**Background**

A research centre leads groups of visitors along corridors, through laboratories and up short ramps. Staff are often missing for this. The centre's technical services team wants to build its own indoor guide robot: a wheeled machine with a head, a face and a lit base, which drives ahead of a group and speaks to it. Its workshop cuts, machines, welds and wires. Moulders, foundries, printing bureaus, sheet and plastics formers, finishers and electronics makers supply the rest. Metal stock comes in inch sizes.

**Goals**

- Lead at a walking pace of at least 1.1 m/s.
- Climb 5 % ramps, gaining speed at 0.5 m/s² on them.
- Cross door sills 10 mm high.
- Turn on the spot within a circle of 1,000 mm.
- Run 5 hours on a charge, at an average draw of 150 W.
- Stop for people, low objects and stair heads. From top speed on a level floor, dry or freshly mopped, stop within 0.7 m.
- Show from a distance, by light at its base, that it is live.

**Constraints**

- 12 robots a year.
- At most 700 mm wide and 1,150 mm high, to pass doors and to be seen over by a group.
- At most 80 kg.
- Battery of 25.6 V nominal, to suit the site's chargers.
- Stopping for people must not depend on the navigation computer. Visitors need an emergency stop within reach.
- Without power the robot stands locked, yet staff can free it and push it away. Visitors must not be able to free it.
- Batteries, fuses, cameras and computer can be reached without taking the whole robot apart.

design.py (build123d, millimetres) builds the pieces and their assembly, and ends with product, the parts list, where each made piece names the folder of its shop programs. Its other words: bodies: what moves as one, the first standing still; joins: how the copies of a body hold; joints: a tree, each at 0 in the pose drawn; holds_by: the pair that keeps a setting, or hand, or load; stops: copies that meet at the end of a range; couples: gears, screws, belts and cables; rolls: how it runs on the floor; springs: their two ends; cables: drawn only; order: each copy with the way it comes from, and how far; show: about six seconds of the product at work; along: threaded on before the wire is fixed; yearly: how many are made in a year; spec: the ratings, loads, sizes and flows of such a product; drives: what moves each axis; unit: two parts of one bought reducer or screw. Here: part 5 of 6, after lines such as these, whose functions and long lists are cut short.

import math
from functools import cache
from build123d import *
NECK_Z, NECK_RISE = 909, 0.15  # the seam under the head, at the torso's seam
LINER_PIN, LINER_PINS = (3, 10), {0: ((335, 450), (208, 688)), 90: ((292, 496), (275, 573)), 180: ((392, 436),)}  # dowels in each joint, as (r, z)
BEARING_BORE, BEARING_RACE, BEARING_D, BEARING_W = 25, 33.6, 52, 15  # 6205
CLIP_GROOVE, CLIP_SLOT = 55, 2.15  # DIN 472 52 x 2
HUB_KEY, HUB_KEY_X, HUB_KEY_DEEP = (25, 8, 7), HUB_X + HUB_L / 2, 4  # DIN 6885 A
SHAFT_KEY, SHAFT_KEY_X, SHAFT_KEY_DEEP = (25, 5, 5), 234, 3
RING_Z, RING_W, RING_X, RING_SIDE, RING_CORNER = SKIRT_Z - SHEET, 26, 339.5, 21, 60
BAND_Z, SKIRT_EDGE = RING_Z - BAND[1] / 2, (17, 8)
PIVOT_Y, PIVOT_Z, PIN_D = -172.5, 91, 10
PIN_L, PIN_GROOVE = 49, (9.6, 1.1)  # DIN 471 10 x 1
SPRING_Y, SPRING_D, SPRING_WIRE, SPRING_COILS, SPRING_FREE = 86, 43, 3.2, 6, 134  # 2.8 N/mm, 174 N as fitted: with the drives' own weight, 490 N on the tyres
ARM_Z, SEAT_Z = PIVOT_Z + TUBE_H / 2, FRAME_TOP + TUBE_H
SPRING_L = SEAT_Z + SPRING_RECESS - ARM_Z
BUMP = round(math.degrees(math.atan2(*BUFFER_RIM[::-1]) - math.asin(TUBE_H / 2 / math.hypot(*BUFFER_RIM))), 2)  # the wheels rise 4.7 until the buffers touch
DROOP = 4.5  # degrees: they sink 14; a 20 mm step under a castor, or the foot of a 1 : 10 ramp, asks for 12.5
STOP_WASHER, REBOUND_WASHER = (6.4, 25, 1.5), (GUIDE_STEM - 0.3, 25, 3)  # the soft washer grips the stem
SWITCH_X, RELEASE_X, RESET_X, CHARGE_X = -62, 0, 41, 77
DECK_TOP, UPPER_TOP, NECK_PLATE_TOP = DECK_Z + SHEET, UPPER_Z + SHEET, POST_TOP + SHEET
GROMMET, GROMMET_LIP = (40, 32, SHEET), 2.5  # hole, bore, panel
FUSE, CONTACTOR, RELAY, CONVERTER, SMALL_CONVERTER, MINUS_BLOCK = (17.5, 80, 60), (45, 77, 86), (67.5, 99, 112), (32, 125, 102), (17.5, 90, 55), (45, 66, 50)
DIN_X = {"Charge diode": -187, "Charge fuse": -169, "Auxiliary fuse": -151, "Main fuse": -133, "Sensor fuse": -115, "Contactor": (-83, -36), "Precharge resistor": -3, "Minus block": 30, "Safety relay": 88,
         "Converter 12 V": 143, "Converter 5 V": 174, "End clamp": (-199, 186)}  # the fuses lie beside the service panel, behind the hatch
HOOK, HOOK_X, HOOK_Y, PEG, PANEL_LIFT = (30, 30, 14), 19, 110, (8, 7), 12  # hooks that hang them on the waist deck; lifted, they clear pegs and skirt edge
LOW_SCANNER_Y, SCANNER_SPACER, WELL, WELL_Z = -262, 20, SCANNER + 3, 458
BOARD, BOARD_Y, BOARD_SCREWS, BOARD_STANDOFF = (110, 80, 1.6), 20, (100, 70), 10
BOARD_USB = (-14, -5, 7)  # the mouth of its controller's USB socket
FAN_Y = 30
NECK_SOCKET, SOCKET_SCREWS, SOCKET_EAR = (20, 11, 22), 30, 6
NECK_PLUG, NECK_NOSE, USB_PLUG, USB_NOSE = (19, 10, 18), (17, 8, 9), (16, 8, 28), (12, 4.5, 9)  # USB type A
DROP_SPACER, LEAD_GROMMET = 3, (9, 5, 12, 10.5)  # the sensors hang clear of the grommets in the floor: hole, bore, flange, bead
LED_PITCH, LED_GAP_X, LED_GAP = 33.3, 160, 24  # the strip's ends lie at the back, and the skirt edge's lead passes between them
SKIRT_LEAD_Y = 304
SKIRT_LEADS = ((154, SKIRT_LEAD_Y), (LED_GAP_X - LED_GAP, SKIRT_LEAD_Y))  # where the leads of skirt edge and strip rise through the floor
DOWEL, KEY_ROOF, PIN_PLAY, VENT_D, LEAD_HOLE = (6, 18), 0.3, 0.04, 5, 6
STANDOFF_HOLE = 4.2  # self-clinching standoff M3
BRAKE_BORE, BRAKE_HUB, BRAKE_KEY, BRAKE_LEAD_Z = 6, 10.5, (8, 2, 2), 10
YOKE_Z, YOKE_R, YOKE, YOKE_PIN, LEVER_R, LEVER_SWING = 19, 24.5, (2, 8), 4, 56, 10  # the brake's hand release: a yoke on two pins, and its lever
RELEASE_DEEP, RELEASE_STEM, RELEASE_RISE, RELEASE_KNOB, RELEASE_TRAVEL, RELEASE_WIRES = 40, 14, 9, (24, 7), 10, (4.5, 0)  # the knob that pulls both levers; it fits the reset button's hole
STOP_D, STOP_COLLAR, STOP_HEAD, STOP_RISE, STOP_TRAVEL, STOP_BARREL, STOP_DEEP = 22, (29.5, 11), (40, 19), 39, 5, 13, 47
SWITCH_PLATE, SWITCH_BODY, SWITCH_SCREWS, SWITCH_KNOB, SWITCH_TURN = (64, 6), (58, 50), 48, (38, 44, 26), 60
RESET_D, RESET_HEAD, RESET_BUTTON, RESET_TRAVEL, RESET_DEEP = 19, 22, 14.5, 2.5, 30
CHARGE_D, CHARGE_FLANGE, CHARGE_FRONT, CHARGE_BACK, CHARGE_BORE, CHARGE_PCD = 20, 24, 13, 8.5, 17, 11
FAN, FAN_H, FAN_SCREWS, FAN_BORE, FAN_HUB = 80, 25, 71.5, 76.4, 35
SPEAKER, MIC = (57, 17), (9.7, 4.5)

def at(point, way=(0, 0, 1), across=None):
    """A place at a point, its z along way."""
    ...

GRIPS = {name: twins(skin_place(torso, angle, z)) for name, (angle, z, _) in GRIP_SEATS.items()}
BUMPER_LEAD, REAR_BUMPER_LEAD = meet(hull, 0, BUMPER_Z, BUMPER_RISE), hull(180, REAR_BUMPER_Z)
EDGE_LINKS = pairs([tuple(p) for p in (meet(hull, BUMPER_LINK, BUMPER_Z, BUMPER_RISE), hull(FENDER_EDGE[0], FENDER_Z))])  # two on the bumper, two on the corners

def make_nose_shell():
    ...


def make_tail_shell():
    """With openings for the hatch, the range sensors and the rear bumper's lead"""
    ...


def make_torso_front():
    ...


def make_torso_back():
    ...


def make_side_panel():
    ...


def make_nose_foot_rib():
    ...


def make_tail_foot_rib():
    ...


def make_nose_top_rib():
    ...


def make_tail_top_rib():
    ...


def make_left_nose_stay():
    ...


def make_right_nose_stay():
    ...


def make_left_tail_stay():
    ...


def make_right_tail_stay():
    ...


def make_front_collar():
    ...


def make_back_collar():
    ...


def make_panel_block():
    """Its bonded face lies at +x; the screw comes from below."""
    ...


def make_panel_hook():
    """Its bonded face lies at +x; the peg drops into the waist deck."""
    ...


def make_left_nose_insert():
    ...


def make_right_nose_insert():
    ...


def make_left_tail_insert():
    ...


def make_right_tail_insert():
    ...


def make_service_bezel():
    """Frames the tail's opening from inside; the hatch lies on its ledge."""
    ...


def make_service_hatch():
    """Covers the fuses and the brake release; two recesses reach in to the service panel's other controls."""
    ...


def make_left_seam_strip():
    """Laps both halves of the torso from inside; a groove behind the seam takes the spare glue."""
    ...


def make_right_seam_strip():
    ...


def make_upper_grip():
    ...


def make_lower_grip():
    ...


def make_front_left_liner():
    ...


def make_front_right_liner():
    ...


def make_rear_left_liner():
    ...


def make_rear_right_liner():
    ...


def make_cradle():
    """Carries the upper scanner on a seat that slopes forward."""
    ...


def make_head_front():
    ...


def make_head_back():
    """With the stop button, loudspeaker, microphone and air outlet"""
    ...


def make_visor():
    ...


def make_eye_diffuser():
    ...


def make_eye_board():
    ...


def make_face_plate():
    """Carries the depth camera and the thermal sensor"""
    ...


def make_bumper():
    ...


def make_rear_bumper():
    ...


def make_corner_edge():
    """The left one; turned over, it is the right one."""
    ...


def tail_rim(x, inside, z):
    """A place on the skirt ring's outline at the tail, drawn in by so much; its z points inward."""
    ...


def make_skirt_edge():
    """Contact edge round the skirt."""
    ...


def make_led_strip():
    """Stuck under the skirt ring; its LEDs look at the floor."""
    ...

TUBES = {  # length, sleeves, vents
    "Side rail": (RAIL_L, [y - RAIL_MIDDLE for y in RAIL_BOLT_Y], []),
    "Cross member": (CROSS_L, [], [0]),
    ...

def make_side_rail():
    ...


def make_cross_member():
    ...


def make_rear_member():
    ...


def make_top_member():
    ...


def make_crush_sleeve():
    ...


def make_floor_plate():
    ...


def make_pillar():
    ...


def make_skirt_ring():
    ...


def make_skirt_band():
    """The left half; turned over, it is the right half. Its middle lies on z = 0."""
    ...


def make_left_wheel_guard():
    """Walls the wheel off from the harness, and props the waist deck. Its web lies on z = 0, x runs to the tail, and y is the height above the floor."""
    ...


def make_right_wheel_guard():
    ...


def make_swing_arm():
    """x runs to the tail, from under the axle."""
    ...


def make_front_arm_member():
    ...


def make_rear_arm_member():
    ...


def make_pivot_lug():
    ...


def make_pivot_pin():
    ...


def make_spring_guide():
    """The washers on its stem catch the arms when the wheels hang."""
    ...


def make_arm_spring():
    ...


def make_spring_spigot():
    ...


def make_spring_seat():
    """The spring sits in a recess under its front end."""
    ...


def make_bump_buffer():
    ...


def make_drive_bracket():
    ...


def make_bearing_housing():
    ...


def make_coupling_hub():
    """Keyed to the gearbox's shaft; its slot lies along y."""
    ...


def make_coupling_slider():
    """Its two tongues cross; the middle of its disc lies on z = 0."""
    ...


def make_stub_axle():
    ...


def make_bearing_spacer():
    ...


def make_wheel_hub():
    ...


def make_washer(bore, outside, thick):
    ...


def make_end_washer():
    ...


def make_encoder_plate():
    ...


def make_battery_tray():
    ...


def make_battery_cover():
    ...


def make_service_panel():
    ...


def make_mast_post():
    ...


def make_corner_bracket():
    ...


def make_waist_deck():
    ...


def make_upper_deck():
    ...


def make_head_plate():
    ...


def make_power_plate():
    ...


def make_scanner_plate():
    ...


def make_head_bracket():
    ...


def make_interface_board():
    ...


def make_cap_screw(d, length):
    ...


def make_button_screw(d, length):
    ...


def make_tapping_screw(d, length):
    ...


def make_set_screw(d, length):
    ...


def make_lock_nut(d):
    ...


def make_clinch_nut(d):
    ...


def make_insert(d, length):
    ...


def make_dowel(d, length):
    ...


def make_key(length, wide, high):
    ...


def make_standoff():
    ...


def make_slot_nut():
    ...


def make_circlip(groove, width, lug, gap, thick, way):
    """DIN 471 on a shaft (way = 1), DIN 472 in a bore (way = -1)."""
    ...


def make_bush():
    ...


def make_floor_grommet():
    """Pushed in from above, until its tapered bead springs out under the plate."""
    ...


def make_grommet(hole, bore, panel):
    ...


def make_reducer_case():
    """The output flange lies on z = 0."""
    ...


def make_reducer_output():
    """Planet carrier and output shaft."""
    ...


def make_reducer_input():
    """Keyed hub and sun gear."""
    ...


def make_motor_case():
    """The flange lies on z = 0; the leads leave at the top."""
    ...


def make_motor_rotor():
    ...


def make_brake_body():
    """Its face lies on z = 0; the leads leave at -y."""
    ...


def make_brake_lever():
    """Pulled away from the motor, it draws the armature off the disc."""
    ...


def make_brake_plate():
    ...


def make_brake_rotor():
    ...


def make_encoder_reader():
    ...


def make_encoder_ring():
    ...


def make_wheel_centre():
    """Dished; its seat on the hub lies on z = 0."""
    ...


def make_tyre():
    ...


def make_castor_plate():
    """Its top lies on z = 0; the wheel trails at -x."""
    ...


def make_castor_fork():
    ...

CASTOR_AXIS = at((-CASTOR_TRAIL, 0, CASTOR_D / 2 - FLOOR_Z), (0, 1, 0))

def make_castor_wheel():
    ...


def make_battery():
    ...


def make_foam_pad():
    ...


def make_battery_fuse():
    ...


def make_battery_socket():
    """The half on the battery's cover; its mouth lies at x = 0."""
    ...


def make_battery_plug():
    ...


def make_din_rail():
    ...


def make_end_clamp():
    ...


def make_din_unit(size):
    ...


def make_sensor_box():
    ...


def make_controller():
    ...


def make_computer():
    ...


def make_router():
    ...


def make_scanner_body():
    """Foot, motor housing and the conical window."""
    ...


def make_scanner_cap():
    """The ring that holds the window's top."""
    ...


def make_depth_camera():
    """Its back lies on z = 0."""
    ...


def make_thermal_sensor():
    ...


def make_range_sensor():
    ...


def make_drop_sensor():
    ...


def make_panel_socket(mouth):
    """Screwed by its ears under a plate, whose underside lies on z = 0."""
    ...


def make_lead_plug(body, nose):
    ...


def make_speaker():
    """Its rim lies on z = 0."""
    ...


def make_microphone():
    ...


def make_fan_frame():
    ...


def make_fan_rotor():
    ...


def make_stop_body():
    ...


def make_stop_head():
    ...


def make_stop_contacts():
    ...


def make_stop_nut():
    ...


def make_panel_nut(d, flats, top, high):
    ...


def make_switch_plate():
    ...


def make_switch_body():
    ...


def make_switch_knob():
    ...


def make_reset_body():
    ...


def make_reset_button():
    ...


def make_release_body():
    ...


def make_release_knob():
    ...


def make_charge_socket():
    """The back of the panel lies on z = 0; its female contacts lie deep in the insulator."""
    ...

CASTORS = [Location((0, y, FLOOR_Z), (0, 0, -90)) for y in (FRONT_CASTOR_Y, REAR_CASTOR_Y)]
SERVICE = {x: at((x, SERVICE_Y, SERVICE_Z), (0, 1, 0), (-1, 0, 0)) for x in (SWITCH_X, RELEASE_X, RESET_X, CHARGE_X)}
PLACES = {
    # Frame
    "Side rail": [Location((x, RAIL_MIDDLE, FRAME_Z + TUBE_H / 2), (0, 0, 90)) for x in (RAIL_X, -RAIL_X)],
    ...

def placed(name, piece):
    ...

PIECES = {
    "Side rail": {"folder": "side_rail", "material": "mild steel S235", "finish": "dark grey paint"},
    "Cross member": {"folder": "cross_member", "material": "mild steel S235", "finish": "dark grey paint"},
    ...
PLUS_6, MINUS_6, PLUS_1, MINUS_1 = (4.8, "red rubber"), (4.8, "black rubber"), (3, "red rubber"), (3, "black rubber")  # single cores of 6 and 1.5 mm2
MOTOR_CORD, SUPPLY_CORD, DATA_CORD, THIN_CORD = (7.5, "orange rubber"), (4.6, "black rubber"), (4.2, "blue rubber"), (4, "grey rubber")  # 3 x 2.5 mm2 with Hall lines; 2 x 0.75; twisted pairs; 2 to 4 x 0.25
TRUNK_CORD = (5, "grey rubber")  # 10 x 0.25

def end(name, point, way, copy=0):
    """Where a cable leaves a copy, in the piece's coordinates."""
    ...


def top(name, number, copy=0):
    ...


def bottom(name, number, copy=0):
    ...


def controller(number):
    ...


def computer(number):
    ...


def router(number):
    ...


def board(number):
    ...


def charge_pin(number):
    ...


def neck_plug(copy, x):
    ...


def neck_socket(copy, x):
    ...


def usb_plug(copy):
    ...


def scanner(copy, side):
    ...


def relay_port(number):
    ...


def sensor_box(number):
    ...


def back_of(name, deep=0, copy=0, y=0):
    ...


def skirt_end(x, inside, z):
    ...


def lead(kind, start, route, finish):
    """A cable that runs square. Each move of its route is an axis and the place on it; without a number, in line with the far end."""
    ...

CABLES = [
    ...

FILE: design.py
    lead(PLUS_1, top("Safety relay", 1), "z406 x y", controller(6)),  # the controller's logic supply, looped through from the relay's
    lead(MINUS_1, top("Minus block", 2), "z x", top("Safety relay", 0)),
    lead(MINUS_1, bottom("Minus block", 4), "z y184 x y", bottom("Converter 12 V", 2)),
    lead(MINUS_1, bottom("Minus block", 3), "z238 y184 x y", bottom("Converter 5 V", 1)),
    lead(PLUS_1, bottom("Auxiliary fuse", 1), "y184 x y", bottom("Sensor fuse", 0)),
    lead(PLUS_1, top("Sensor fuse", 1), "y280 z172 x y", sensor_box(8)),
    lead(MINUS_1, bottom("Minus block", 2), "z244 y232 x y", sensor_box(9)),
    lead(PLUS_1, charge_pin(0), "y340 z x y", bottom("Charge diode", 0)),
    lead(PLUS_1, top("Charge diode", 0), "x", top("Charge fuse", 1)),
    lead(PLUS_6, bottom("Charge fuse", 0), "z244 x", bottom("Main fuse", 0)),
    lead(MINUS_1, charge_pin(2), "y250 x z y", top("Minus block", 1)),
    lead(SUPPLY_CORD, top("Converter 12 V", 0), "z y x", board(0)),
    lead(SUPPLY_CORD, top("Converter 12 V", 2), "z406 x-186 y112 z370 x z", computer(0)),
    lead(SUPPLY_CORD, top("Converter 5 V", 0), "z406 y118 z370 x-72 z x", router(0)),
    # Stop circuit
    lead(THIN_CORD, top("Safety relay", 7), "z388 x z y", top("Contactor", 4, 1)),
    lead(THIN_CORD, top("Safety relay", 8), "z394 x y", top("Contactor", 4)),
    lead(DATA_CORD, top("Safety relay", 2), "z424 y124 z x y", controller(5)),  # safe torque off, two channels
    lead(THIN_CORD, back_of("Reset body", RESET_DEEP + 7), "z x y", top("Safety relay", 9)),
    lead(THIN_CORD, charge_pin(1), "y334 z x y", top("Safety relay", 10)),
    lead(THIN_CORD, back_of("Release body", RELEASE_DEEP, y=6), "y304 x z y", top("Safety relay", 11)),
    lead(DATA_CORD, neck_socket(1, -6), "z808 y124 z424 x-48 y x", top("Safety relay", 3)),
    lead(THIN_CORD, at(BUMPER_LEAD, (0, 1, 0)), "y-356 x-48 y-26 x-138 y178 x y", top("Safety relay", 4)),
    *[lead(THIN_CORD, at(bumper, (0, 1, 0)), "y-268 z x y", at(corner, (0, 1, 0))) for bumper, corner in zip(EDGE_LINKS[:2], EDGE_LINKS[2:])],  # the corners' edges, in the bumper's circuit; each lead passes through the waist deck's front window, and has a plug and a loop there too, so that the nose can slide off
    lead(THIN_CORD, at(REAR_BUMPER_LEAD, (0, -1, 0)), "y322 x y", top("Safety relay", 12)),
    lead(THIN_CORD, tail_rim(LED_GAP_X, 0, BAND_Z), f"y{SKIRT_LEAD_Y} z210 x y", bottom("Safety relay", 13)),
    lead(DATA_CORD, scanner(0, 0), "y-32 z456 y x", top("Safety relay", 5)),  # protective fields
    lead(DATA_CORD, scanner(1, 0), "y x", top("Safety relay", 6)),
    lead(DATA_CORD, relay_port(2), "x-140 z462 y114 x-85 z y162 x", computer(8)),  # state and watchdog
    lead(TRUNK_CORD, sensor_box(10), "y260 x y", bottom("Safety relay", 18)),
    lead(THIN_CORD, back_of("Drop sensor"), "z146 y-260 x168 z176 y-88 z148 y z200 x", sensor_box(1)),
    lead(THIN_CORD, back_of("Drop sensor", copy=1), "z146 y-260 x-168 z176 y-52 z136 x y156 z y", sensor_box(4)),
    lead(THIN_CORD, back_of("Drop sensor", copy=2), "z146 y292 x108 z176 x y", sensor_box(7)),
    lead(THIN_CORD, back_of("Drop sensor", copy=3), "z146 y-240 z176 x200 y-52 x84 z136 y z x", sensor_box(0)),
    lead(THIN_CORD, back_of("Drop sensor", copy=4), "z146 y-240 z244 x-200 y128 z184 x y", sensor_box(5)),
    lead(THIN_CORD, back_of("Drop sensor", copy=5), "z146 y252 z188 x y", sensor_box(6)),
    lead(THIN_CORD, back_of("Drop sensor", copy=6), "z146 y252 z180 x y", sensor_box(11)),
    lead(THIN_CORD, back_of("Drop sensor", copy=7), "z718 y130 x-72 z388 y160 z200 x y", sensor_box(2)),
    lead(THIN_CORD, back_of("Drop sensor", copy=8), "z718 y76 x-36 z664 y129 x-66 z232 y156 z178 x y", sensor_box(3)),
    # Lights, fan and sensors on the interface board
    lead(THIN_CORD, neck_socket(0, -4), "z700 x-60 z658 y118 z x y", board(1)),
    lead(THIN_CORD, end("Fan frame", (0, FAN / 2 - 0.2, FAN_H / 2), (0, 1, 0)), "y112 x-72 z448 y x z", board(2)),
    lead(THIN_CORD, scanner(0, -1), "x-36 y-26 x z448 y z", board(3)),
    lead(THIN_CORD, scanner(1, -1), "y-74 z520 x42 y x", board(4)),
    lead(THIN_CORD, neck_socket(0, 4), "z712 y106 x72 z x y", board(5)),
    lead(THIN_CORD, skirt_end(SKIRT_LEADS[1][0], 12.5, RING_Z - 3), f"y{SKIRT_LEAD_Y} z180 y118 x84 z y x", board(6)),
    lead(THIN_CORD, back_of("Range sensor", copy=1), "z406 y-134 x-90 z y x", board(7)),
    lead(THIN_CORD, back_of("Range sensor", copy=3), "y292 z406 y214 x z442 y", board(8)),
    lead(THIN_CORD, back_of("Range sensor", copy=2), "x78 y172 z394 y118 z442 x y", board(9)),
    lead(THIN_CORD, back_of("Range sensor"), "z406 y-134 x90 z y x", board(10)),
    lead(THIN_CORD, board(11), "z470 y x", top("Safety relay", 13)),  # on while the range sensors in the nose see a clear way
    lead(THIN_CORD, end("Interface board", BOARD_USB, (-1, 0, 0)), "x-72 z460 y106 z706 x z", computer(7)),  # USB
    # Network, cameras and sound
    lead(DATA_CORD, scanner(0, 1), "z418 y-26 x72 y130 z x y", router(3)),
    lead(DATA_CORD, scanner(1, 1), "y-80 x60 z634 y124 z x y", router(2)),
    lead(DATA_CORD, computer(3), "y142 x24 z706 x z y", router(1)),
    lead(DATA_CORD, back_of("USB socket", NECK_SOCKET[2]), "z y118 x", computer(5)),
    lead(THIN_CORD, back_of("USB socket", NECK_SOCKET[2], 1), "z706 x60 z y124 x", computer(4)),
    lead(THIN_CORD, neck_socket(1, 6), "z808 y124 z x", computer(2)),
    lead(THIN_CORD, neck_socket(1, 0), "z808 y118 z x", computer(1)),
    # In the head, to the neck's plugs; the leads of its back half loop forward, so that it can be drawn off before they are unplugged
    lead(THIN_CORD, back_of("Eye board"), "z y76 x y", neck_plug(0, 4)),
    lead(THIN_CORD, back_of("Eye board", copy=1), "y118 z x y", neck_plug(0, -4)),
    lead(DATA_CORD, back_of("Depth camera"), "z1006 y x", usb_plug(0)),
    lead(THIN_CORD, back_of("Thermal sensor"), "y x-30 z x", usb_plug(1)),
    lead(DATA_CORD, back_of("Stop button contacts", STOP_DEEP, y=8), "y124 x z900 y z", neck_plug(1, -6)),
    lead(THIN_CORD, back_of("Loudspeaker", SPEAKER[1]), "y124 x z900 y z", neck_plug(1, 6)),
    lead(THIN_CORD, back_of("Microphone", MIC[1]), "z1092 x z1048 y124 z900 y z", neck_plug(1, 0)),
]


# ---------------------------------------------------------------- Order of assembly
ABOVE, BELOW, FRONT, BACK, LEFT, RIGHT = (0, 0, 1), (0, 0, -1), (0, -1, 0), (0, 1, 0), (1, 0, 0), (-1, 0, 0)
HEAD_BACK_WAY = tuple(Vector(0, 1, NECK_RISE).normalized())  # along the neck's seam


def every(*names):
    return [f"{name}-{k + 1}" for name in names for k in range(len(PLACES[name]))]


def share(part, parts, *names):
    """One of so many equal shares of these pieces' copies: the left or the right drive's, the front or the rear castor's."""
    return [copy for name in names for copies in [every(name)] for copy in copies[part * len(copies) // parts:(part + 1) * len(copies) // parts]]


def place_of(copy):
    name, number = copy.rsplit("-", 1)
    return PLACES[name][int(number) - 1]


def own_axis(copy):
    return tuple(round(c, 6) + 0 for c in Plane(place_of(copy)).z_dir)


def put(copies, way=None, travel=None):
    copies = [copies] if isinstance(copies, str) else copies
    return [{"put": copies, "from": list(way), "travel": travel} if way else {"put": copies}]


def fit(copies, travel=60, way=1):
    """Each of these copies comes along its own axis."""
    return [step for axis in dict.fromkeys(map(own_axis, copies)) for step in put([c for c in copies if own_axis(c) == axis], [way * c for c in axis], travel)]


def bench(name, steps, way, travel):
    """Built aside, and then put in as one."""
    return [{"group": name, "steps": steps}] + put("@" + name, way, travel)


def drive_steps(side):
    of = lambda *names: share(side, 2, *names)
    name, out, inward = ("left", "right")[side], (LEFT, RIGHT)[side], (RIGHT, LEFT)[side]
    inner, outer = of("Bearing inner ring"), of("Bearing outer ring")
    axle = put(of("Stub axle")) + put([inner[0], outer[0]], out, 90) + put(of("Bearing spacer"), out, 80) + put([inner[1], outer[1]], out, 60) + fit(of("Hub key"), 40)
    bearings = put(of("Bearing housing")) + bench(name + " axle", axle, out, 110) + put(of("Bore circlip"), out, 50)
    reducer = put(of("Reducer case", "Reducer output", "Reducer input")) + fit(of("Reducer key")) + put(of("Coupling hub"), out, 50) + fit(of("Coupling set screw"))
    drive = (put(of("Drive bracket")) + bench(name + " reducer", reducer, inward, 60) + fit(of("Reducer screw")) + put(of("Coupling slider"), out, 30)
             + bench(name + " bearings", bearings, out, 60) + fit(of("Housing screw"), 120) + put(of("Motor case", "Motor rotor"), inward, 50) + fit(of("Motor screw"), 150)
             + fit(of("Brake key"), 130) + put(of("Brake body", "Brake plate", "Brake rotor", "Brake lever"), inward, 80) + fit(of("Brake screw"), 80) + fit(of("Encoder standoff"), 80)
             + put(of("Encoder plate"), inward, 40) + fit(of("Encoder plate screw")) + put(of("Encoder ring"), inward, 40) + fit(of("Ring set screw"), 250)
             + put(of("Encoder reader"), inward, 40) + fit(of("Reader screw")))
    return (bench(name + " drive", drive, ABOVE, 350) + fit(of("Bracket dowel"), 130) + fit(of("Bracket screw"), 130) + put(of("Wheel hub"), out, 50)
            + put(of("End washer"), out, 20) + fit(of("Axle screw")))


def wheel_steps(side):
    return put(share(side, 2, "Wheel centre", "Tyre"), (LEFT, RIGHT)[side], 100) + fit(share(side, 2, "Wheel screw"))


def castor_steps(rear):
    nuts = [{"put": [nut], "path": [[0, 0, -14], [math.copysign(30, place_of(nut).position.X), 0, 0], [0, 0, -130]]} for nut in share(rear, 2, "Castor nut")]
    return put(share(rear, 2, "Castor plate", "Castor fork", "Castor wheel"), BELOW, 100) + fit(share(rear, 2, "Castor screw"), 90) + nuts


def panel_steps(side):
    """The stays' screws go in through the wheel's opening; then the panel is hung over it."""
    name, out = ("left", "right")[side] + " side panel", (60, -60)[side]
    blocks, inserts = every("Panel block", "Panel hook")[side::2], every("Block insert")[side::2]
    return [{"put": every("Stay screw")[side::2], "path": [[0, 0, -20], [out, 0, 0]]},
            {"group": name, "steps": put(f"Side panel-{side + 1}") + put(blocks, (RIGHT, LEFT)[side], 30) + fit(inserts, 100)},
            {"put": ["@" + name], "path": [[0, 0, PANEL_LIFT], [out, 0, 0]]}]


*FRAME_SLEEVES, ARM_SLEEVE = every("Crush sleeve")
FRAME_STEPS = (put("Side rail-1") + put(every("Cross member", "Rear member"), ABOVE, 50) + put("Side rail-2", RIGHT, 30) + put("Top member-1", ABOVE, 30) + fit(FRAME_SLEEVES, 80)
               + put("Floor plate-1", BELOW, 30) + fit(every("Floor bolt"), 100) + fit(every("Floor nut"), 30) + fit(every("Floor grommet"), 60) + put(every("Pillar"), BELOW, 30) + fit(every("Pillar screw"), 100)
               + put(every("Drop sensor spacer"), BELOW, 100) + put(every("Drop sensor")[:-2], BELOW, 100) + fit(every("Drop sensor screw"), 100)
               + put(every("Bump buffer"), BELOW, 100) + fit(every("Buffer screw"), 80) + put("Sensor box-1", ABOVE, 60) + fit(every("Sensor box screw"), 80))
ARM_STEPS = (put("Swing arm-1") + put(every("Front arm member", "Rear arm member"), RIGHT, 30) + put("Swing arm-2", RIGHT, 30) + fit([ARM_SLEEVE], 40) + fit(every("Pivot bush"), 30)
             + put(every("Pivot lug"), ABOVE, 60) + fit(every("Pivot pin"), 60) + fit(every("Pin circlip"), 20) + put("Spring spigot-1", ABOVE, 40) + put("Spring guide-1", ABOVE, 60) + fit(every("Guide screw"), 80))
COVER_STEPS = (put("Battery cover-1") + put(every("Pole grommet"), ABOVE, 20) + put(every("Foam pad"), BELOW, 180) + put(every("Battery socket", "Battery plug"), ABOVE, 20)
               + put("Battery fuse-1", ABOVE, 30) + fit(every("Socket screw", "Holder screw"), 200) + fit(every("Socket nut", "Holder nut"), 20))
SERVICE_STEPS = (put("Service panel-1") + put("Main switch body-1", FRONT, 150) + put(every("Main switch plate", "Main switch knob"), BACK, 30) + fit(every("Switch screw"))
                 + put(every("Reset body", "Reset button"), BACK, 80) + put(every("Release body", "Release knob"), BACK, 90) + put(every("Reset nut", "Release nut"), FRONT, 150)
                 + put("Charge socket-1", FRONT, 160) + fit(every("Charge socket nut"), 40))
POWER_STEPS = (put("Power plate-1") + fit(every("Rail clinch nut", "Controller clinch nut", "Plate grommet"), 20) + put("Top-hat rail-1", BACK, 20) + fit(every("Rail screw"))
               + put("Motor controller-1", FRONT, 20) + fit(every("Controller screw")) + [step for copy in sorted(every(*DIN_X), key=lambda c: -place_of(c).position.X) for step in put(copy, RIGHT, 410)])

WAIST_STEPS = (put("Waist deck-1") + fit(every("Deck clinch nut") + every("Deck grommet")[:2], 20) + put(every("Board standoff"), BELOW, 20) + put("Interface board-1", ABOVE, 20) + fit(every("Board screw"))
               + put(every("Scanner spacer"), ABOVE, 30) + put(share(0, 2, "Scanner body", "Scanner cap"), ABOVE, 20) + fit(every("Lower scanner screw")))
UPPER_STEPS = put("Upper deck-1") + fit(every("Deck grommet")[2:4], 20) + put(every("Computer", "Router"), ABOVE, 20) + fit(every("Computer screw", "Router screw"))
NOSE_STEPS = (put("Nose shell-1") + bench("nose foot", put("Nose foot rib-1") + fit(every("Nose rib insert"), 20), BACK, 400) + put("Nose top rib-1", BACK, 420) + put(every("Left nose stay", "Right nose stay"), BACK, 80)
              + put(every("Left nose insert", "Right nose insert"), BACK, 350) + put(share(0, 2, "Range sensor"), BACK, 350))
TAIL_STEPS = (put("Tail shell-1") + bench("tail foot", put("Tail foot rib-1") + fit(every("Tail rib insert"), 20), FRONT, 420) + put("Tail top rib-1", FRONT, 420) + put(every("Left tail stay", "Right tail stay"), FRONT, 80)
              + bench("bezel", put("Service bezel-1") + fit(every("Hatch insert"), 80), FRONT, 420) + put(every("Left tail insert", "Right tail insert"), FRONT, 400) + put(share(1, 2, "Range sensor"), FRONT, 400))
LINER_DOWELS = every("Liner dowel")  # two at the front, one at the back, two on each side
REAR_LINER_STEPS = put("Rear left liner-1") + put(LINER_DOWELS[2], RIGHT, 30) + put("Rear right liner-1", RIGHT, 30) + fit(every("Hem insert"), 160)
LINER_STEPS = (put("Front left liner-1") + put(LINER_DOWELS[:2], RIGHT, 30) + put("Front right liner-1", RIGHT, 30) + fit(every("Drop sensor")[-2:], 150, -1) + fit(every("Lookout screw"), 150)
               + put(LINER_DOWELS[3:], BACK, 30) + bench("rear liner", REAR_LINER_STEPS, BACK, 30))
CRADLE_STEPS = put("Cradle-1") + fit(every("Cradle insert"), 20) + fit(share(1, 2, "Scanner body", "Scanner cap"), 70) + fit(every("Upper scanner screw"))
NECK_STEPS = (put("Head plate-1") + fit(every("Head plate clinch nut", "Fan clinch nut") + every("Deck grommet")[4:], 20) + put(every("Fan frame", "Fan rotor"), ABOVE, 20) + fit(every("Fan screw"))
              + [step for k in (0, 1) for kind in ("Neck", "USB") for step in put(share(k, 2, f"{kind} socket", f"{kind} plug"), BELOW, 60)] + fit(every("Neck socket screw"))
              + bench("head bracket", put("Head bracket-1") + put(share(0, 2, "Head clinch nut"), RIGHT, 20) + put(share(1, 2, "Head clinch nut"), LEFT, 20), ABOVE, 60) + fit(every("Head bracket screw"), 230))
TORSO_STEPS = (put("Torso front-1") + put("Front collar-1", BELOW, 360) + put(every("Left seam strip", "Right seam strip"), BACK, 40)
               + bench("torso back", put("Torso back-1") + put("Back collar-1", BELOW, 440) + fit(every(*GRIPS), 60) + fit(every("Grip screw"), 40), BACK, 40))
CAMERA_STEPS = put("Face plate-1") + put(every("Depth camera", "Thermal sensor"), FRONT, 20) + fit(every("Camera screw"))
VISOR_STEPS = (put("Visor-1") + fit(every("Visor insert"), 200) + fit(every("Eye diffuser"), 80) + fit(every("Eye board"), 250, -1) + fit(every("Eye screw"), 250)
               + bench("cameras", CAMERA_STEPS, BACK, 200) + fit(every("Face plate screw"), 160))
HEAD_BACK_STEPS = (put("Head back-1") + put(every("Stop button body", "Stop button head"), own_axis("Stop button body-1"), 80) + fit(every("Stop button nut"), 200, -1)
                   + fit(every("Stop button contacts", "Loudspeaker", "Microphone"), 260, -1))
HEAD_STEPS = put("Head front-1") + fit(every("Head back insert"), 30) + bench("visor", VISOR_STEPS, FRONT, 260) + fit(every("Visor screw"), 290)
ORDER = (FRAME_STEPS + castor_steps(0) + castor_steps(1) + bench("swing arm", ARM_STEPS, BELOW, 230) + fit(every("Lug screw"), 160)
         + put("Arm spring-1", ABOVE, 120) + put("Spring seat-1", ABOVE, 60)
         + fit(every("Seat bolt"), 80) + fit(every("Seat nut"), 160) + put("Rebound washer-1", ABOVE, 20) + put("Stop washer-1", ABOVE, 20) + fit(every("Stop screw"))
         + bench("service panel", SERVICE_STEPS, ABOVE, 70) + fit(every("Panel bolt"), 200) + fit(every("Panel nut"), 140)
         + drive_steps(0) + drive_steps(1)
         + put("Battery tray-1", ABOVE, 300) + put("Battery-1", ABOVE, 300) + bench("battery cover", COVER_STEPS, ABOVE, 300) + fit(every("Case bolt"), 320) + fit(every("Case nut"), 140)
         + put(every("Mast post"), ABOVE, 300) + fit(every("Post foot screw"), 160)
         + [step for copy in sorted(every("Slot nut"), key=lambda c: place_of(c).position.Z) for step in put(copy, ABOVE, 660)]
         + put(share(0, 2, "Corner bracket"), ABOVE, 490) + fit(share(0, 4, "Slot screw"), 250)
         + put(every("Left wheel guard", "Right wheel guard"), ABOVE, 720) + fit(every("Guard bolt"), 740) + fit(every("Guard nut"), 140)
         + bench("power plate", POWER_STEPS, ABOVE, 680) + fit(share(2, 4, "Slot screw"), 250)
         + bench("waist deck", WAIST_STEPS, ABOVE, 470) + fit(share(0, 3, "Corner screw") + share(2, 3, "Corner screw"), 460) + fit(share(0, 3, "Corner nut") + share(2, 3, "Corner nut"), 20) + wheel_steps(0) + wheel_steps(1)
         + put("Scanner plate-1", ABOVE, 350) + fit(share(3, 4, "Slot screw"), 330)
         + put(share(1, 2, "Corner bracket"), ABOVE, 250) + fit(share(1, 4, "Slot screw"), 250) + bench("upper deck", UPPER_STEPS, ABOVE, 230) + fit(share(1, 3, "Corner screw"), 230) + fit(share(1, 3, "Corner nut"), 20)
         + bench("skirt", put("Skirt ring-1") + put(every("Skirt band"), BELOW, 20) + put("LED strip-1", BELOW, 30), BELOW, 70) + fit(every("Ring screw"), 80)
         + bench("nose", NOSE_STEPS, FRONT, 420) + bench("tail", TAIL_STEPS, BACK, 430) + fit(every("Nose screw", "Tail screw"), 100)
         + panel_steps(0) + panel_steps(1) + fit(every("Block screw"), 100) + put("Bumper-1", FRONT, 250) + put(every("Corner edge"), FRONT, 250) + put("Rear bumper-1", BACK, 250) + put("Skirt edge-1", BELOW, 80)
         + put("Service hatch-1", BACK, 100) + fit(every("Hatch screw"), 100)
         + bench("liner", LINER_STEPS, ABOVE, 460) + fit(every("Liner screw"), 460) + bench("upper scanner", CRADLE_STEPS, FRONT, 350) + fit(every("Cradle screw"), 40)
         + bench("head plate", NECK_STEPS, ABOVE, 30) + fit(every("Post top screw"), 40)
         + bench("torso", TORSO_STEPS, ABOVE, 640) + fit(every("Collar screw"), 230) + fit(every("Hem screw"), 160)
         + bench("head", HEAD_STEPS, ABOVE, 220) + fit(every("Head screw"), 230) + bench("head back", HEAD_BACK_STEPS, HEAD_BACK_WAY, 280) + fit(every("Head back screw"), 280))


if __name__ == "__main__":
    assembly = Compound(children=[
        *placed("Side rail", make_side_rail()),  # Side rail
        *placed("Cross member", make_cross_member()),  # Cross member
        *placed("Rear member", make_rear_member()),  # Rear member
        *placed("Top member", make_top_member()),  # Top member
        *placed("Crush sleeve", make_crush_sleeve()),  # Crush sleeve
        *placed("Floor plate", make_floor_plate()),  # Floor plate
        *placed("Floor grommet", make_floor_grommet()),  # Floor grommet
        *placed("Floor bolt", make_cap_screw(6, 35)),  # Floor bolt
        *placed("Floor nut", make_lock_nut(6)),  # Floor nut
        *placed("Left wheel guard", make_left_wheel_guard()),  # Left wheel guard
        *placed("Right wheel guard", make_right_wheel_guard()),  # Right wheel guard
        *placed("Guard bolt", make_cap_screw(6, 35)),  # Guard bolt
        *placed("Guard nut", make_lock_nut(6)),  # Guard nut
        *placed("Pillar", make_pillar()),  # Pillar
        *placed("Pillar screw", make_button_screw(6, 16)),  # Pillar screw
        *placed("Skirt ring", make_skirt_ring()),  # Skirt ring
        *placed("Skirt band", make_skirt_band()),  # Skirt band
        *placed("Ring screw", make_button_screw(6, 16)),  # Ring screw
        *placed("Drop sensor", make_drop_sensor()),  # Drop sensor
        *placed("Drop sensor spacer", make_washer(3.2, 6, DROP_SPACER)),  # Drop sensor spacer
        *placed("Drop sensor screw", make_button_screw(3, 10)),  # Drop sensor screw
        *placed("Sensor box", make_sensor_box()),  # Sensor box
        *placed("Sensor box screw", make_button_screw(4, 10)),  # Sensor box screw
        *placed("Lookout screw", make_tapping_screw(2.9, 9.5)),  # Lookout screw
        *placed("Castor plate", make_castor_plate()),  # Castor plate
        *placed("Castor fork", make_castor_fork()),  # Castor fork
        *placed("Castor wheel", make_castor_wheel()),  # Castor wheel
        *placed("Castor screw", make_button_screw(8, 20)),  # Castor screw
        *placed("Castor nut", make_lock_nut(8)),  # Castor nut
        *placed("Swing arm", make_swing_arm()),  # Swing arm
        *placed("Front arm member", make_front_arm_member()),  # Front arm member
        *placed("Rear arm member", make_rear_arm_member()),  # Rear arm member
        *placed("Pivot bush", make_bush()),  # Pivot bush
        *placed("Pivot lug", make_pivot_lug()),  # Pivot lug
        *placed("Lug screw", make_cap_screw(6, 35)),  # Lug screw
        *placed("Pivot pin", make_pivot_pin()),  # Pivot pin
        *placed("Pin circlip", make_circlip(PIN_GROOVE[0], 1.8, 3.3, 2.4, 1, 1)),  # Pin circlip
        *placed("Spring spigot", make_spring_spigot()),  # Spring spigot
        *placed("Spring guide", make_spring_guide()),  # Spring guide
        *placed("Guide screw", make_cap_screw(6, 40)),  # Guide screw
        *placed("Arm spring", make_arm_spring()),  # Arm spring
        *placed("Spring seat", make_spring_seat()),  # Spring seat
        *placed("Seat bolt", make_cap_screw(6, 35)),  # Seat bolt
        *placed("Seat nut", make_lock_nut(6)),  # Seat nut
        *placed("Bump buffer", make_bump_buffer()),  # Bump buffer
        *placed("Buffer screw", make_button_screw(6, 12)),  # Buffer screw
        *placed("Rebound washer", make_washer(*REBOUND_WASHER)),  # Rebound washer
        *placed("Stop washer", make_washer(*STOP_WASHER)),  # Stop washer
        *placed("Stop screw", make_button_screw(6, 12)),  # Stop screw
        *placed("Drive bracket", make_drive_bracket()),  # Drive bracket
        *placed("Bracket dowel", make_dowel(*DOWEL)),  # Bracket dowel
        *placed("Bracket screw", make_cap_screw(8, 20)),  # Bracket screw
        *placed("Reducer case", make_reducer_case()),  # Reducer case
        *placed("Reducer output", make_reducer_output()),  # Reducer output
        *placed("Reducer input", make_reducer_input()),  # Reducer input
        *placed("Reducer screw", make_cap_screw(5, 16)),  # Reducer screw
        *placed("Reducer key", make_key(*SHAFT_KEY)),  # Reducer key
        *placed("Coupling hub", make_coupling_hub()),  # Coupling hub
        *placed("Coupling set screw", make_set_screw(5, 12)),  # Coupling set screw
        *placed("Coupling slider", make_coupling_slider()),  # Coupling slider
        *placed("Motor case", make_motor_case()),  # Motor case
        *placed("Motor rotor", make_motor_rotor()),  # Motor rotor
        *placed("Motor screw", make_cap_screw(5, 20)),  # Motor screw
        *placed("Brake key", make_key(*BRAKE_KEY)),  # Brake key
        *placed("Brake body", make_brake_body()),  # Brake body
        *placed("Brake plate", make_brake_plate()),  # Brake plate
        *placed("Brake rotor", make_brake_rotor()),  # Brake rotor
        *placed("Brake lever", make_brake_lever()),  # Brake lever
        *placed("Brake screw", make_cap_screw(3, 30)),  # Brake screw
        *placed("Encoder standoff", make_standoff()),  # Encoder standoff
        *placed("Encoder plate", make_encoder_plate()),  # Encoder plate
        *placed("Encoder plate screw", make_button_screw(3, 8)),  # Encoder plate screw
        *placed("Encoder reader", make_encoder_reader()),  # Encoder reader
        *placed("Reader screw", make_cap_screw(3, 10)),  # Reader screw
        *placed("Encoder ring", make_encoder_ring()),  # Encoder ring
        *placed("Ring set screw", make_set_screw(3, 4)),  # Ring set screw
        *placed("Bearing housing", make_bearing_housing()),  # Bearing housing
        *placed("Housing screw", make_cap_screw(6, 20)),  # Housing screw
        *placed("Stub axle", make_stub_axle()),  # Stub axle
        *placed("Bearing inner ring", make_washer(BEARING_BORE, BEARING_RACE, BEARING_W)),  # Bearing inner ring
        *placed("Bearing outer ring", make_washer(BEARING_RACE + 0.1, BEARING_D, BEARING_W)),  # Bearing outer ring
        *placed("Bearing spacer", make_bearing_spacer()),  # Bearing spacer
        *placed("Bore circlip", make_circlip(CLIP_GROOVE, 4.7, 6.7, 7.6, 2, -1)),  # Bore circlip
        *placed("Hub key", make_key(*HUB_KEY)),  # Hub key
        *placed("Wheel hub", make_wheel_hub()),  # Wheel hub
        *placed("End washer", make_end_washer()),  # End washer
        *placed("Axle screw", make_button_screw(8, 20)),  # Axle screw
        *placed("Wheel centre", make_wheel_centre()),  # Wheel centre
        *placed("Tyre", make_tyre()),  # Tyre
        *placed("Wheel screw", make_cap_screw(8, 20)),  # Wheel screw
        *placed("Battery tray", make_battery_tray()),  # Battery tray
        *placed("Battery", make_battery()),  # Battery
        *placed("Battery cover", make_battery_cover()),  # Battery cover
        *placed("Foam pad", make_foam_pad()),  # Foam pad
        *placed("Pole grommet", make_grommet(*GROMMET)),  # Pole grommet
        *placed("Battery socket", make_battery_socket()),  # Battery socket
        *placed("Battery plug", make_battery_plug()),  # Battery plug
        *placed("Socket screw", make_button_screw(3, 25)),  # Socket screw
        *placed("Socket nut", make_lock_nut(3)),  # Socket nut
        *placed("Battery fuse", make_battery_fuse()),  # Battery fuse
        *placed("Holder screw", make_button_screw(3, 25)),  # Holder screw
        *placed("Holder nut", make_lock_nut(3)),  # Holder nut
        *placed("Case bolt", make_cap_screw(6, 40)),  # Case bolt
        *placed("Case nut", make_lock_nut(6)),  # Case nut
        *placed("Service panel", make_service_panel()),  # Service panel
        *placed("Panel bolt", make_cap_screw(6, 35)),  # Panel bolt
        *placed("Panel nut", make_lock_nut(6)),  # Panel nut
        *placed("Main switch plate", make_switch_plate()),  # Main switch plate
        *placed("Main switch body", make_switch_body()),  # Main switch body
        *placed("Main switch knob", make_switch_knob()),  # Main switch knob
        *placed("Switch screw", make_button_screw(4, 12)),  # Switch screw
        *placed("Reset body", make_reset_body()),  # Reset body
        *placed("Reset button", make_reset_button()),  # Reset button
        *placed("Reset nut", make_panel_nut(RESET_D, 22, -2, 3)),  # Reset nut
        *placed("Release body", make_release_body()),  # Release body
        *placed("Release knob", make_release_knob()),  # Release knob
        *placed("Release nut", make_panel_nut(RESET_D, 22, -2, 3)),  # Release nut
        *placed("Charge socket", make_charge_socket()),  # Charge socket
        *placed("Charge socket nut", make_panel_nut(CHARGE_D, 23, 2, 2)),  # Charge socket nut
        *placed("Mast post", make_mast_post()),  # Mast post
        *placed("Post foot screw", make_button_screw(6, 20)),  # Post foot screw
        *placed("Post top screw", make_button_screw(6, 20)),  # Post top screw
        *placed("Slot nut", make_slot_nut()),  # Slot nut
        *placed("Slot screw", make_button_screw(5, 10)),  # Slot screw
        *placed("Corner bracket", make_corner_bracket()),  # Corner bracket
        *placed("Corner screw", make_button_screw(5, 12)),  # Corner screw
        *placed("Corner nut", make_lock_nut(5)),  # Corner nut
        *placed("Power plate", make_power_plate()),  # Power plate
        *placed("Rail clinch nut", make_clinch_nut(5)),  # Rail clinch nut
        *placed("Controller clinch nut", make_clinch_nut(4)),  # Controller clinch nut
        *placed("Plate grommet", make_grommet(*GROMMET)),  # Plate grommet
        *placed("Top-hat rail", make_din_rail()),  # Top-hat rail
        *placed("Rail screw", make_button_screw(5, 8)),  # Rail screw
        *placed("Charge fuse", make_din_unit(FUSE)),  # Charge fuse
        *placed("Main fuse", make_din_unit(FUSE)),  # Main fuse
        *placed("Auxiliary fuse", make_din_unit(FUSE)),  # Auxiliary fuse
        *placed("Sensor fuse", make_din_unit(FUSE)),  # Sensor fuse
        *placed("Charge diode", make_din_unit(FUSE)),  # Charge diode
        *placed("Contactor", make_din_unit(CONTACTOR)),  # Contactor
        *placed("Precharge resistor", make_din_unit(FUSE)),  # Precharge resistor
        *placed("Minus block", make_din_unit(MINUS_BLOCK)),  # Minus block
        *placed("Safety relay", make_din_unit(RELAY)),  # Safety relay
        *placed("Converter 12 V", make_din_unit(CONVERTER)),  # Converter 12 V
        *placed("Converter 5 V", make_din_unit(SMALL_CONVERTER)),  # Converter 5 V
        *placed("End clamp", make_end_clamp()),  # End clamp
        *placed("Motor controller", make_controller()),  # Motor controller
        *placed("Controller screw", make_button_screw(4, 8)),  # Controller screw
        *placed("Waist deck", make_waist_deck()),  # Waist deck
        *placed("Deck clinch nut", make_clinch_nut(5)),  # Deck clinch nut
        *placed("Deck grommet", make_grommet(*GROMMET)),  # Deck grommet
        *placed("Board standoff", make_washer(3, STANDOFF_HOLE, BOARD_STANDOFF)),  # Board standoff
        *placed("Interface board", make_interface_board()),  # Interface board
        *placed("Board screw", make_button_screw(3, 6)),  # Board screw
        *placed("Scanner body", make_scanner_body()),  # Scanner body
        *placed("Scanner cap", make_scanner_cap()),  # Scanner cap
        *placed("Scanner spacer", make_washer(3.2, 6, SCANNER_SPACER)),  # Scanner spacer
        *placed("Lower scanner screw", make_cap_screw(3, 30)),  # Lower scanner screw
        *placed("Scanner plate", make_scanner_plate()),  # Scanner plate
        *placed("Cradle", make_cradle()),  # Cradle
        *placed("Cradle insert", make_insert(4, 8)),  # Cradle insert
        *placed("Cradle screw", make_button_screw(4, 10)),  # Cradle screw
        *placed("Upper scanner screw", make_button_screw(3, 12)),  # Upper scanner screw
        *placed("Upper deck", make_upper_deck()),  # Upper deck
        *placed("Computer", make_computer()),  # Computer
        *placed("Computer screw", make_button_screw(4, 10)),  # Computer screw
        *placed("Router", make_router()),  # Router
        *placed("Router screw", make_button_screw(3, 8)),  # Router screw
        *placed("Head plate", make_head_plate()),  # Head plate
        *placed("Head plate clinch nut", make_clinch_nut(5)),  # Head plate clinch nut
        *placed("Fan clinch nut", make_clinch_nut(4)),  # Fan clinch nut
        *placed("Fan frame", make_fan_frame()),  # Fan frame
        *placed("Fan rotor", make_fan_rotor()),  # Fan rotor
        *placed("Fan screw", make_cap_screw(4, 30)),  # Fan screw
        *placed("Neck socket", make_panel_socket(NECK_NOSE)),  # Neck socket
        *placed("Neck plug", make_lead_plug(NECK_PLUG, NECK_NOSE)),  # Neck plug
        *placed("USB socket", make_panel_socket(USB_NOSE)),  # USB socket
        *placed("USB plug", make_lead_plug(USB_PLUG, USB_NOSE)),  # USB plug
        *placed("Neck socket screw", make_button_screw(3, 8)),  # Neck socket screw
        *placed("Head bracket", make_head_bracket()),  # Head bracket
        *placed("Head clinch nut", make_clinch_nut(4)),  # Head clinch nut
        *placed("Head bracket screw", make_button_screw(5, 10)),  # Head bracket screw
        *placed("Nose shell", make_nose_shell()),  # Nose shell
        *placed("Nose foot rib", make_nose_foot_rib()),  # Nose foot rib
        *placed("Nose top rib", make_nose_top_rib()),  # Nose top rib
        *placed("Left nose insert", make_left_nose_insert()),  # Left nose insert
        *placed("Right nose insert", make_right_nose_insert()),  # Right nose insert
        *placed("Tail shell", make_tail_shell()),  # Tail shell
        *placed("Tail foot rib", make_tail_foot_rib()),  # Tail foot rib
        *placed("Tail top rib", make_tail_top_rib()),  # Tail top rib
        *placed("Left tail insert", make_left_tail_insert()),  # Left tail insert
        *placed("Right tail insert", make_right_tail_insert()),  # Right tail insert
        *placed("Service bezel", make_service_bezel()),  # Service bezel
        *placed("Service hatch", make_service_hatch()),  # Service hatch
        *placed("Hatch insert", make_insert(4, 8)),  # Hatch insert
        *placed("Hatch screw", make_button_screw(4, 10)),  # Hatch screw
        *placed("Left nose stay", make_left_nose_stay()),  # Left nose stay
        *placed("Right nose stay", make_right_nose_stay()),  # Right nose stay
        *placed("Left tail stay", make_left_tail_stay()),  # Left tail stay
        *placed("Right tail stay", make_right_tail_stay()),  # Right tail stay
        *placed("Stay screw", make_button_screw(5, 12)),  # Stay screw
        *placed("Bumper", make_bumper()),  # Bumper
        *placed("Rear bumper", make_rear_bumper()),  # Rear bumper
        *placed("Corner edge", make_corner_edge()),  # Corner edge
        *placed("Skirt edge", make_skirt_edge()),  # Skirt edge
        *placed("LED strip", make_led_strip()),  # LED strip
        *placed("Range sensor", make_range_sensor()),  # Range sensor
        *placed("Nose rib insert", make_insert(5, 8)),  # Nose rib insert
        *placed("Nose screw", make_button_screw(5, 10)),  # Nose screw
        *placed("Tail rib insert", make_insert(5, 8)),  # Tail rib insert
        *placed("Tail screw", make_button_screw(5, 10)),  # Tail screw
        *placed("Side panel", make_side_panel()),  # Side panel
        *placed("Panel block", make_panel_block()),  # Panel block
        *placed("Block insert", make_insert(4, 8)),  # Block insert
        *placed("Block screw", make_button_screw(4, 10)),  # Block screw
        *placed("Panel hook", make_panel_hook()),  # Panel hook
        *placed("Front left liner", make_front_left_liner()),  # Front left liner
        *placed("Front right liner", make_front_right_liner()),  # Front right liner
        *placed("Rear left liner", make_rear_left_liner()),  # Rear left liner
        *placed("Rear right liner", make_rear_right_liner()),  # Rear right liner
        *placed("Torso front", make_torso_front()),  # Torso front
        *placed("Torso back", make_torso_back()),  # Torso back
        *placed("Front collar", make_front_collar()),  # Front collar
        *placed("Back collar", make_back_collar()),  # Back collar
        *placed("Left seam strip", make_left_seam_strip()),  # Left seam strip
        *placed("Right seam strip", make_right_seam_strip()),  # Right seam strip
        *placed("Liner screw", make_button_screw(5, 12)),  # Liner screw
        *placed("Liner dowel", make_dowel(*LINER_PIN)),  # Liner dowel
        *placed("Collar screw", make_button_screw(5, 16)),  # Collar screw
        *placed("Hem insert", make_insert(4, 8)),  # Hem insert
        *placed("Hem screw", make_button_screw(4, 10)),  # Hem screw
        *placed("Upper grip", make_upper_grip()),  # Upper grip
        *placed("Lower grip", make_lower_grip()),  # Lower grip
        *placed("Grip screw", make_tapping_screw(2.9, 9.5)),  # Grip screw
        *placed("Head front", make_head_front()),  # Head front
        *placed("Head back", make_head_back()),  # Head back
        *placed("Visor", make_visor()),  # Visor
        *placed("Visor insert", make_insert(3, 6)),  # Visor insert
        *placed("Visor screw", make_button_screw(3, 10)),  # Visor screw
        *placed("Eye diffuser", make_eye_diffuser()),  # Eye diffuser
        *placed("Eye board", make_eye_board()),  # Eye board
        *placed("Eye screw", make_tapping_screw(2.2, 6.5)),  # Eye screw
        *placed("Face plate", make_face_plate()),  # Face plate
        *placed("Face plate screw", make_button_screw(3, 8)),  # Face plate screw
        *placed("Depth camera", make_depth_camera()),  # Depth camera
        *placed("Thermal sensor", make_thermal_sensor()),  # Thermal sensor
        *placed("Camera screw", make_button_screw(3, 8)),  # Camera screw
        *placed("Stop button body", make_stop_body()),  # Stop button body
        *placed("Stop button head", make_stop_head()),  # Stop button head
        *placed("Stop button nut", make_stop_nut()),  # Stop button nut
        *placed("Stop button contacts", make_stop_contacts()),  # Stop button contacts
        *placed("Loudspeaker", make_speaker()),  # Loudspeaker
        *placed("Microphone", make_microphone()),  # Microphone
        *placed("Head screw", make_button_screw(4, 30)),  # Head screw
        *placed("Head back insert", make_insert(4, 8)),  # Head back insert
        *placed("Head back screw", make_button_screw(4, 12)),  # Head back screw
    ])


def joined(kind, firsts, seconds):
    """Copies joined in pairs; a single copy is joined to each of the others."""
    return [[first, seconds[k * len(seconds) // len(firsts)], kind] for k, first in enumerate(firsts)]


def hinge(name, on, moves, point, axis, **more):
    return {"name": name, "type": "hinge", "on": on, "moves": moves, "at": list(point), "axis": list(axis), **more}


def button(name, copy, travel, holds_by):
    return {"name": name, "type": "slide", "on": "frame", "moves": name, "at": list(place_of(copy).position), "axis": [-c for c in own_axis(copy)], "range": [0, travel], "holds_by": holds_by}


WHEEL_PARTS = ("Reducer output", "Reducer key", "Coupling hub", "Coupling set screw", "Coupling slider", "Stub axle", "Bearing inner ring", "Bearing spacer", "Hub key", "Wheel hub", "End washer", "Axle screw", "Wheel centre", "Tyre", "Wheel screw")
ROTOR_PARTS = ("Motor rotor", "Reducer input", "Brake key", "Brake rotor", "Encoder ring", "Ring set screw")
ARM_PARTS = ("Swing arm", "Front arm member", "Rear arm member", "Pivot bush", "Spring spigot", "Spring guide", "Guide screw", "Rebound washer", "Stop washer", "Stop screw")
DRIVE_PARTS = ("Drive bracket", "Bracket dowel", "Bracket screw", "Reducer case", "Reducer screw", "Motor case", "Motor screw", "Brake body", "Brake plate", "Brake screw", "Encoder standoff", "Encoder plate", "Encoder plate screw",
               "Encoder reader", "Reader screw", "Bearing housing", "Housing screw", "Bearing outer ring", "Bore circlip")
HANDS = list(enumerate(("left", "right")))

product = {
    "name": "Indoor guide robot",
    "yearly": 12,
    "pieces": PIECES,
    "bodies": {
        "frame": [],
        **{f"{hand} wheel": share(k, 2, *WHEEL_PARTS) for k, hand in HANDS},
        **{f"{hand} rotor": share(k, 2, *ROTOR_PARTS) for k, hand in HANDS},
        "front fork": ["Castor fork-1"],
        "front castor wheel": ["Castor wheel-1"],
        "swing arm": every(*ARM_PARTS, *DRIVE_PARTS) + [ARM_SLEEVE],
        "rear fork": ["Castor fork-2"],
        "rear castor wheel": ["Castor wheel-2"],
        "fan": ["Fan rotor-1"],
        "main switch": ["Main switch knob-1"],
        "stop button": ["Stop button head-1"],
        "reset button": ["Reset button-1"],
        "brake release": ["Release knob-1"],
        **{f"{hand} brake lever": share(k, 2, "Brake lever") for k, hand in HANDS},
    },
    "joins": [
        *[[copy, rail, "weld"] for copy in every("Cross member", "Rear member", "Top member") for rail in every("Side rail")],
        *[[copy, arm, "weld"] for copy in every("Front arm member", "Rear arm member") for arm in every("Swing arm")],
        *joined("weld", every("Crush sleeve"), [copy for name, (_, sleeves, _) in TUBES.items() for copy in every(name) for _ in sleeves]),
        *joined("weld", every("Skirt band"), ["Skirt ring-1"]),  # stitched on the outside, and dressed flush
        *joined("press", every("Bracket dowel"), every("Swing arm")),
        *joined("press", every("Bearing inner ring"), every("Stub axle")),
        *joined("press", every("Pivot bush"), every("Swing arm")),
        *joined("press", every("Rail clinch nut", "Controller clinch nut"), ["Power plate-1"]),
        *joined("press", every("Deck clinch nut", "Board standoff"), ["Waist deck-1"]),
        *joined("press", every("Head plate clinch nut", "Fan clinch nut"), ["Head plate-1"]),
        *joined("press", every("Head clinch nut"), ["Head bracket-1"]),
        *joined("press", every("Nose rib insert"), ["Nose foot rib-1"]),
        *joined("press", every("Tail rib insert"), ["Tail foot rib-1"]),
        *joined("press", every("Block insert"), every("Panel block")),
        *joined("press", every("Cradle insert"), ["Cradle-1"]),
        *joined("press", every("Visor insert"), ["Visor-1"]),
        *joined("press", every("Head back insert"), ["Head front-1"]),
        *joined("press", every("Hatch insert"), ["Service bezel-1"]),
        *joined("press", every("Hem insert"), every("Rear left liner", "Rear right liner")),
        *joined("clamp", every(*DIN_X), ["Top-hat rail-1"]),
        *joined("glue", every("Foam pad"), ["Battery cover-1"]),
        # Ribs, stays, hooks, blocks and collars are bonded in a jig, which holds them by their holes, pegs and grooves and the shell by its trimmed edges
        *joined("glue", every("Nose foot rib", "Nose top rib", "Left nose stay", "Right nose stay", "Left nose insert", "Right nose insert", "Bumper", "Corner edge"), ["Nose shell-1"]),
        *joined("glue", every("Range sensor"), every("Left nose insert", "Right nose insert", "Left tail insert", "Right tail insert")),
        *joined("glue", every("Tail foot rib", "Tail top rib", "Left tail stay", "Right tail stay", "Left tail insert", "Right tail insert", "Service bezel", "Rear bumper"), ["Tail shell-1"]),
        *joined("glue", every("Panel block", "Panel hook"), 4 * every("Side panel")),
        *joined("glue", every("Skirt edge", "LED strip"), ["Skirt ring-1"]),
        *joined("glue", every("Skirt band"), ["Skirt edge-1"]),
        *[[a, b, "glue"] for a in every("Front left liner", "Rear right liner") for b in every("Front right liner", "Rear left liner")],
        *[[dowel, f"{quarter} liner-1", "glue"] for dowel, quarter in zip(LINER_DOWELS, 2 * ["Front left"] + 3 * ["Rear left"] + 2 * ["Rear right"])],
        *joined("glue", every("Front collar", "Back collar"), every("Torso front", "Torso back")),
        *[[strip, half, "glue"] for strip in every("Left seam strip", "Right seam strip") for half in every("Torso front", "Torso back")],
        *joined("glue", every("Loudspeaker", "Microphone"), ["Head back-1"]),
        *joined("glue", every("Eye diffuser"), ["Visor-1"]),
    ],

    "joints": [
        hinge("swing arm", "frame", "swing arm", (0, PIVOT_Y, PIVOT_Z), LEFT, range=[-DROOP, BUMP]),  # the wheels sink into a dip of the floor, or when a castor climbs a step
        *[hinge(f"{hand} wheel", "swing arm", f"{hand} wheel", place_of(f"Tyre-{k + 1}").position, LEFT) for k, hand in HANDS],
        *[hinge(f"{hand} rotor", "swing arm", f"{hand} rotor", place_of(f"Motor rotor-{k + 1}").position, LEFT) for k, hand in HANDS],
        hinge("front swivel", "frame", "front fork", CASTORS[0].position, ABOVE),
        hinge("front castor wheel", "front fork", "front castor wheel", (CASTORS[0] * CASTOR_AXIS).position, LEFT),
        hinge("rear swivel", "frame", "rear fork", CASTORS[1].position, ABOVE),
        hinge("rear castor wheel", "rear fork", "rear castor wheel", (CASTORS[1] * CASTOR_AXIS).position, LEFT),
        hinge("fan", "frame", "fan", (0, FAN_Y, NECK_PLATE_TOP), ABOVE),
        hinge("main switch", "frame", "main switch", SERVICE[SWITCH_X].position, FRONT, range=[0, SWITCH_TURN], holds_by=["Main switch knob-1", "Main switch body-1"]),
        button("stop button", "Stop button head-1", STOP_TRAVEL, ["Stop button head-1", "Stop button body-1"]),
        button("reset button", "Reset button-1", RESET_TRAVEL, "hand"),
        {"name": "brake release", "type": "slide", "on": "frame", "moves": "brake release", "at": list(SERVICE[RELEASE_X].position), "axis": list(BACK), "range": [0, RELEASE_TRAVEL], "holds_by": ["Release knob-1", "Release body-1"]},
        *[hinge(f"{hand} brake lever", "swing arm", f"{hand} brake lever", (PLACES["Brake lever"][k] * Pos(0, 0, YOKE_Z)).position, ABOVE, range=[0, LEVER_SWING]) for k, hand in HANDS],
    ],
    "stops": [{"joint": "swing arm", "at": -DROOP, "between": ["Rebound washer-1", "Spring seat-1"]}, {"joint": "swing arm", "at": BUMP, "between": ["Rear arm member-1", "Bump buffer-1"]}],
    "springs": [{"copy": "Arm spring-1", "from": ["swing arm", [0, SPRING_Y, ARM_Z]], "to": ["frame", [0, SPRING_Y, ARM_Z + SPRING_L]]}],
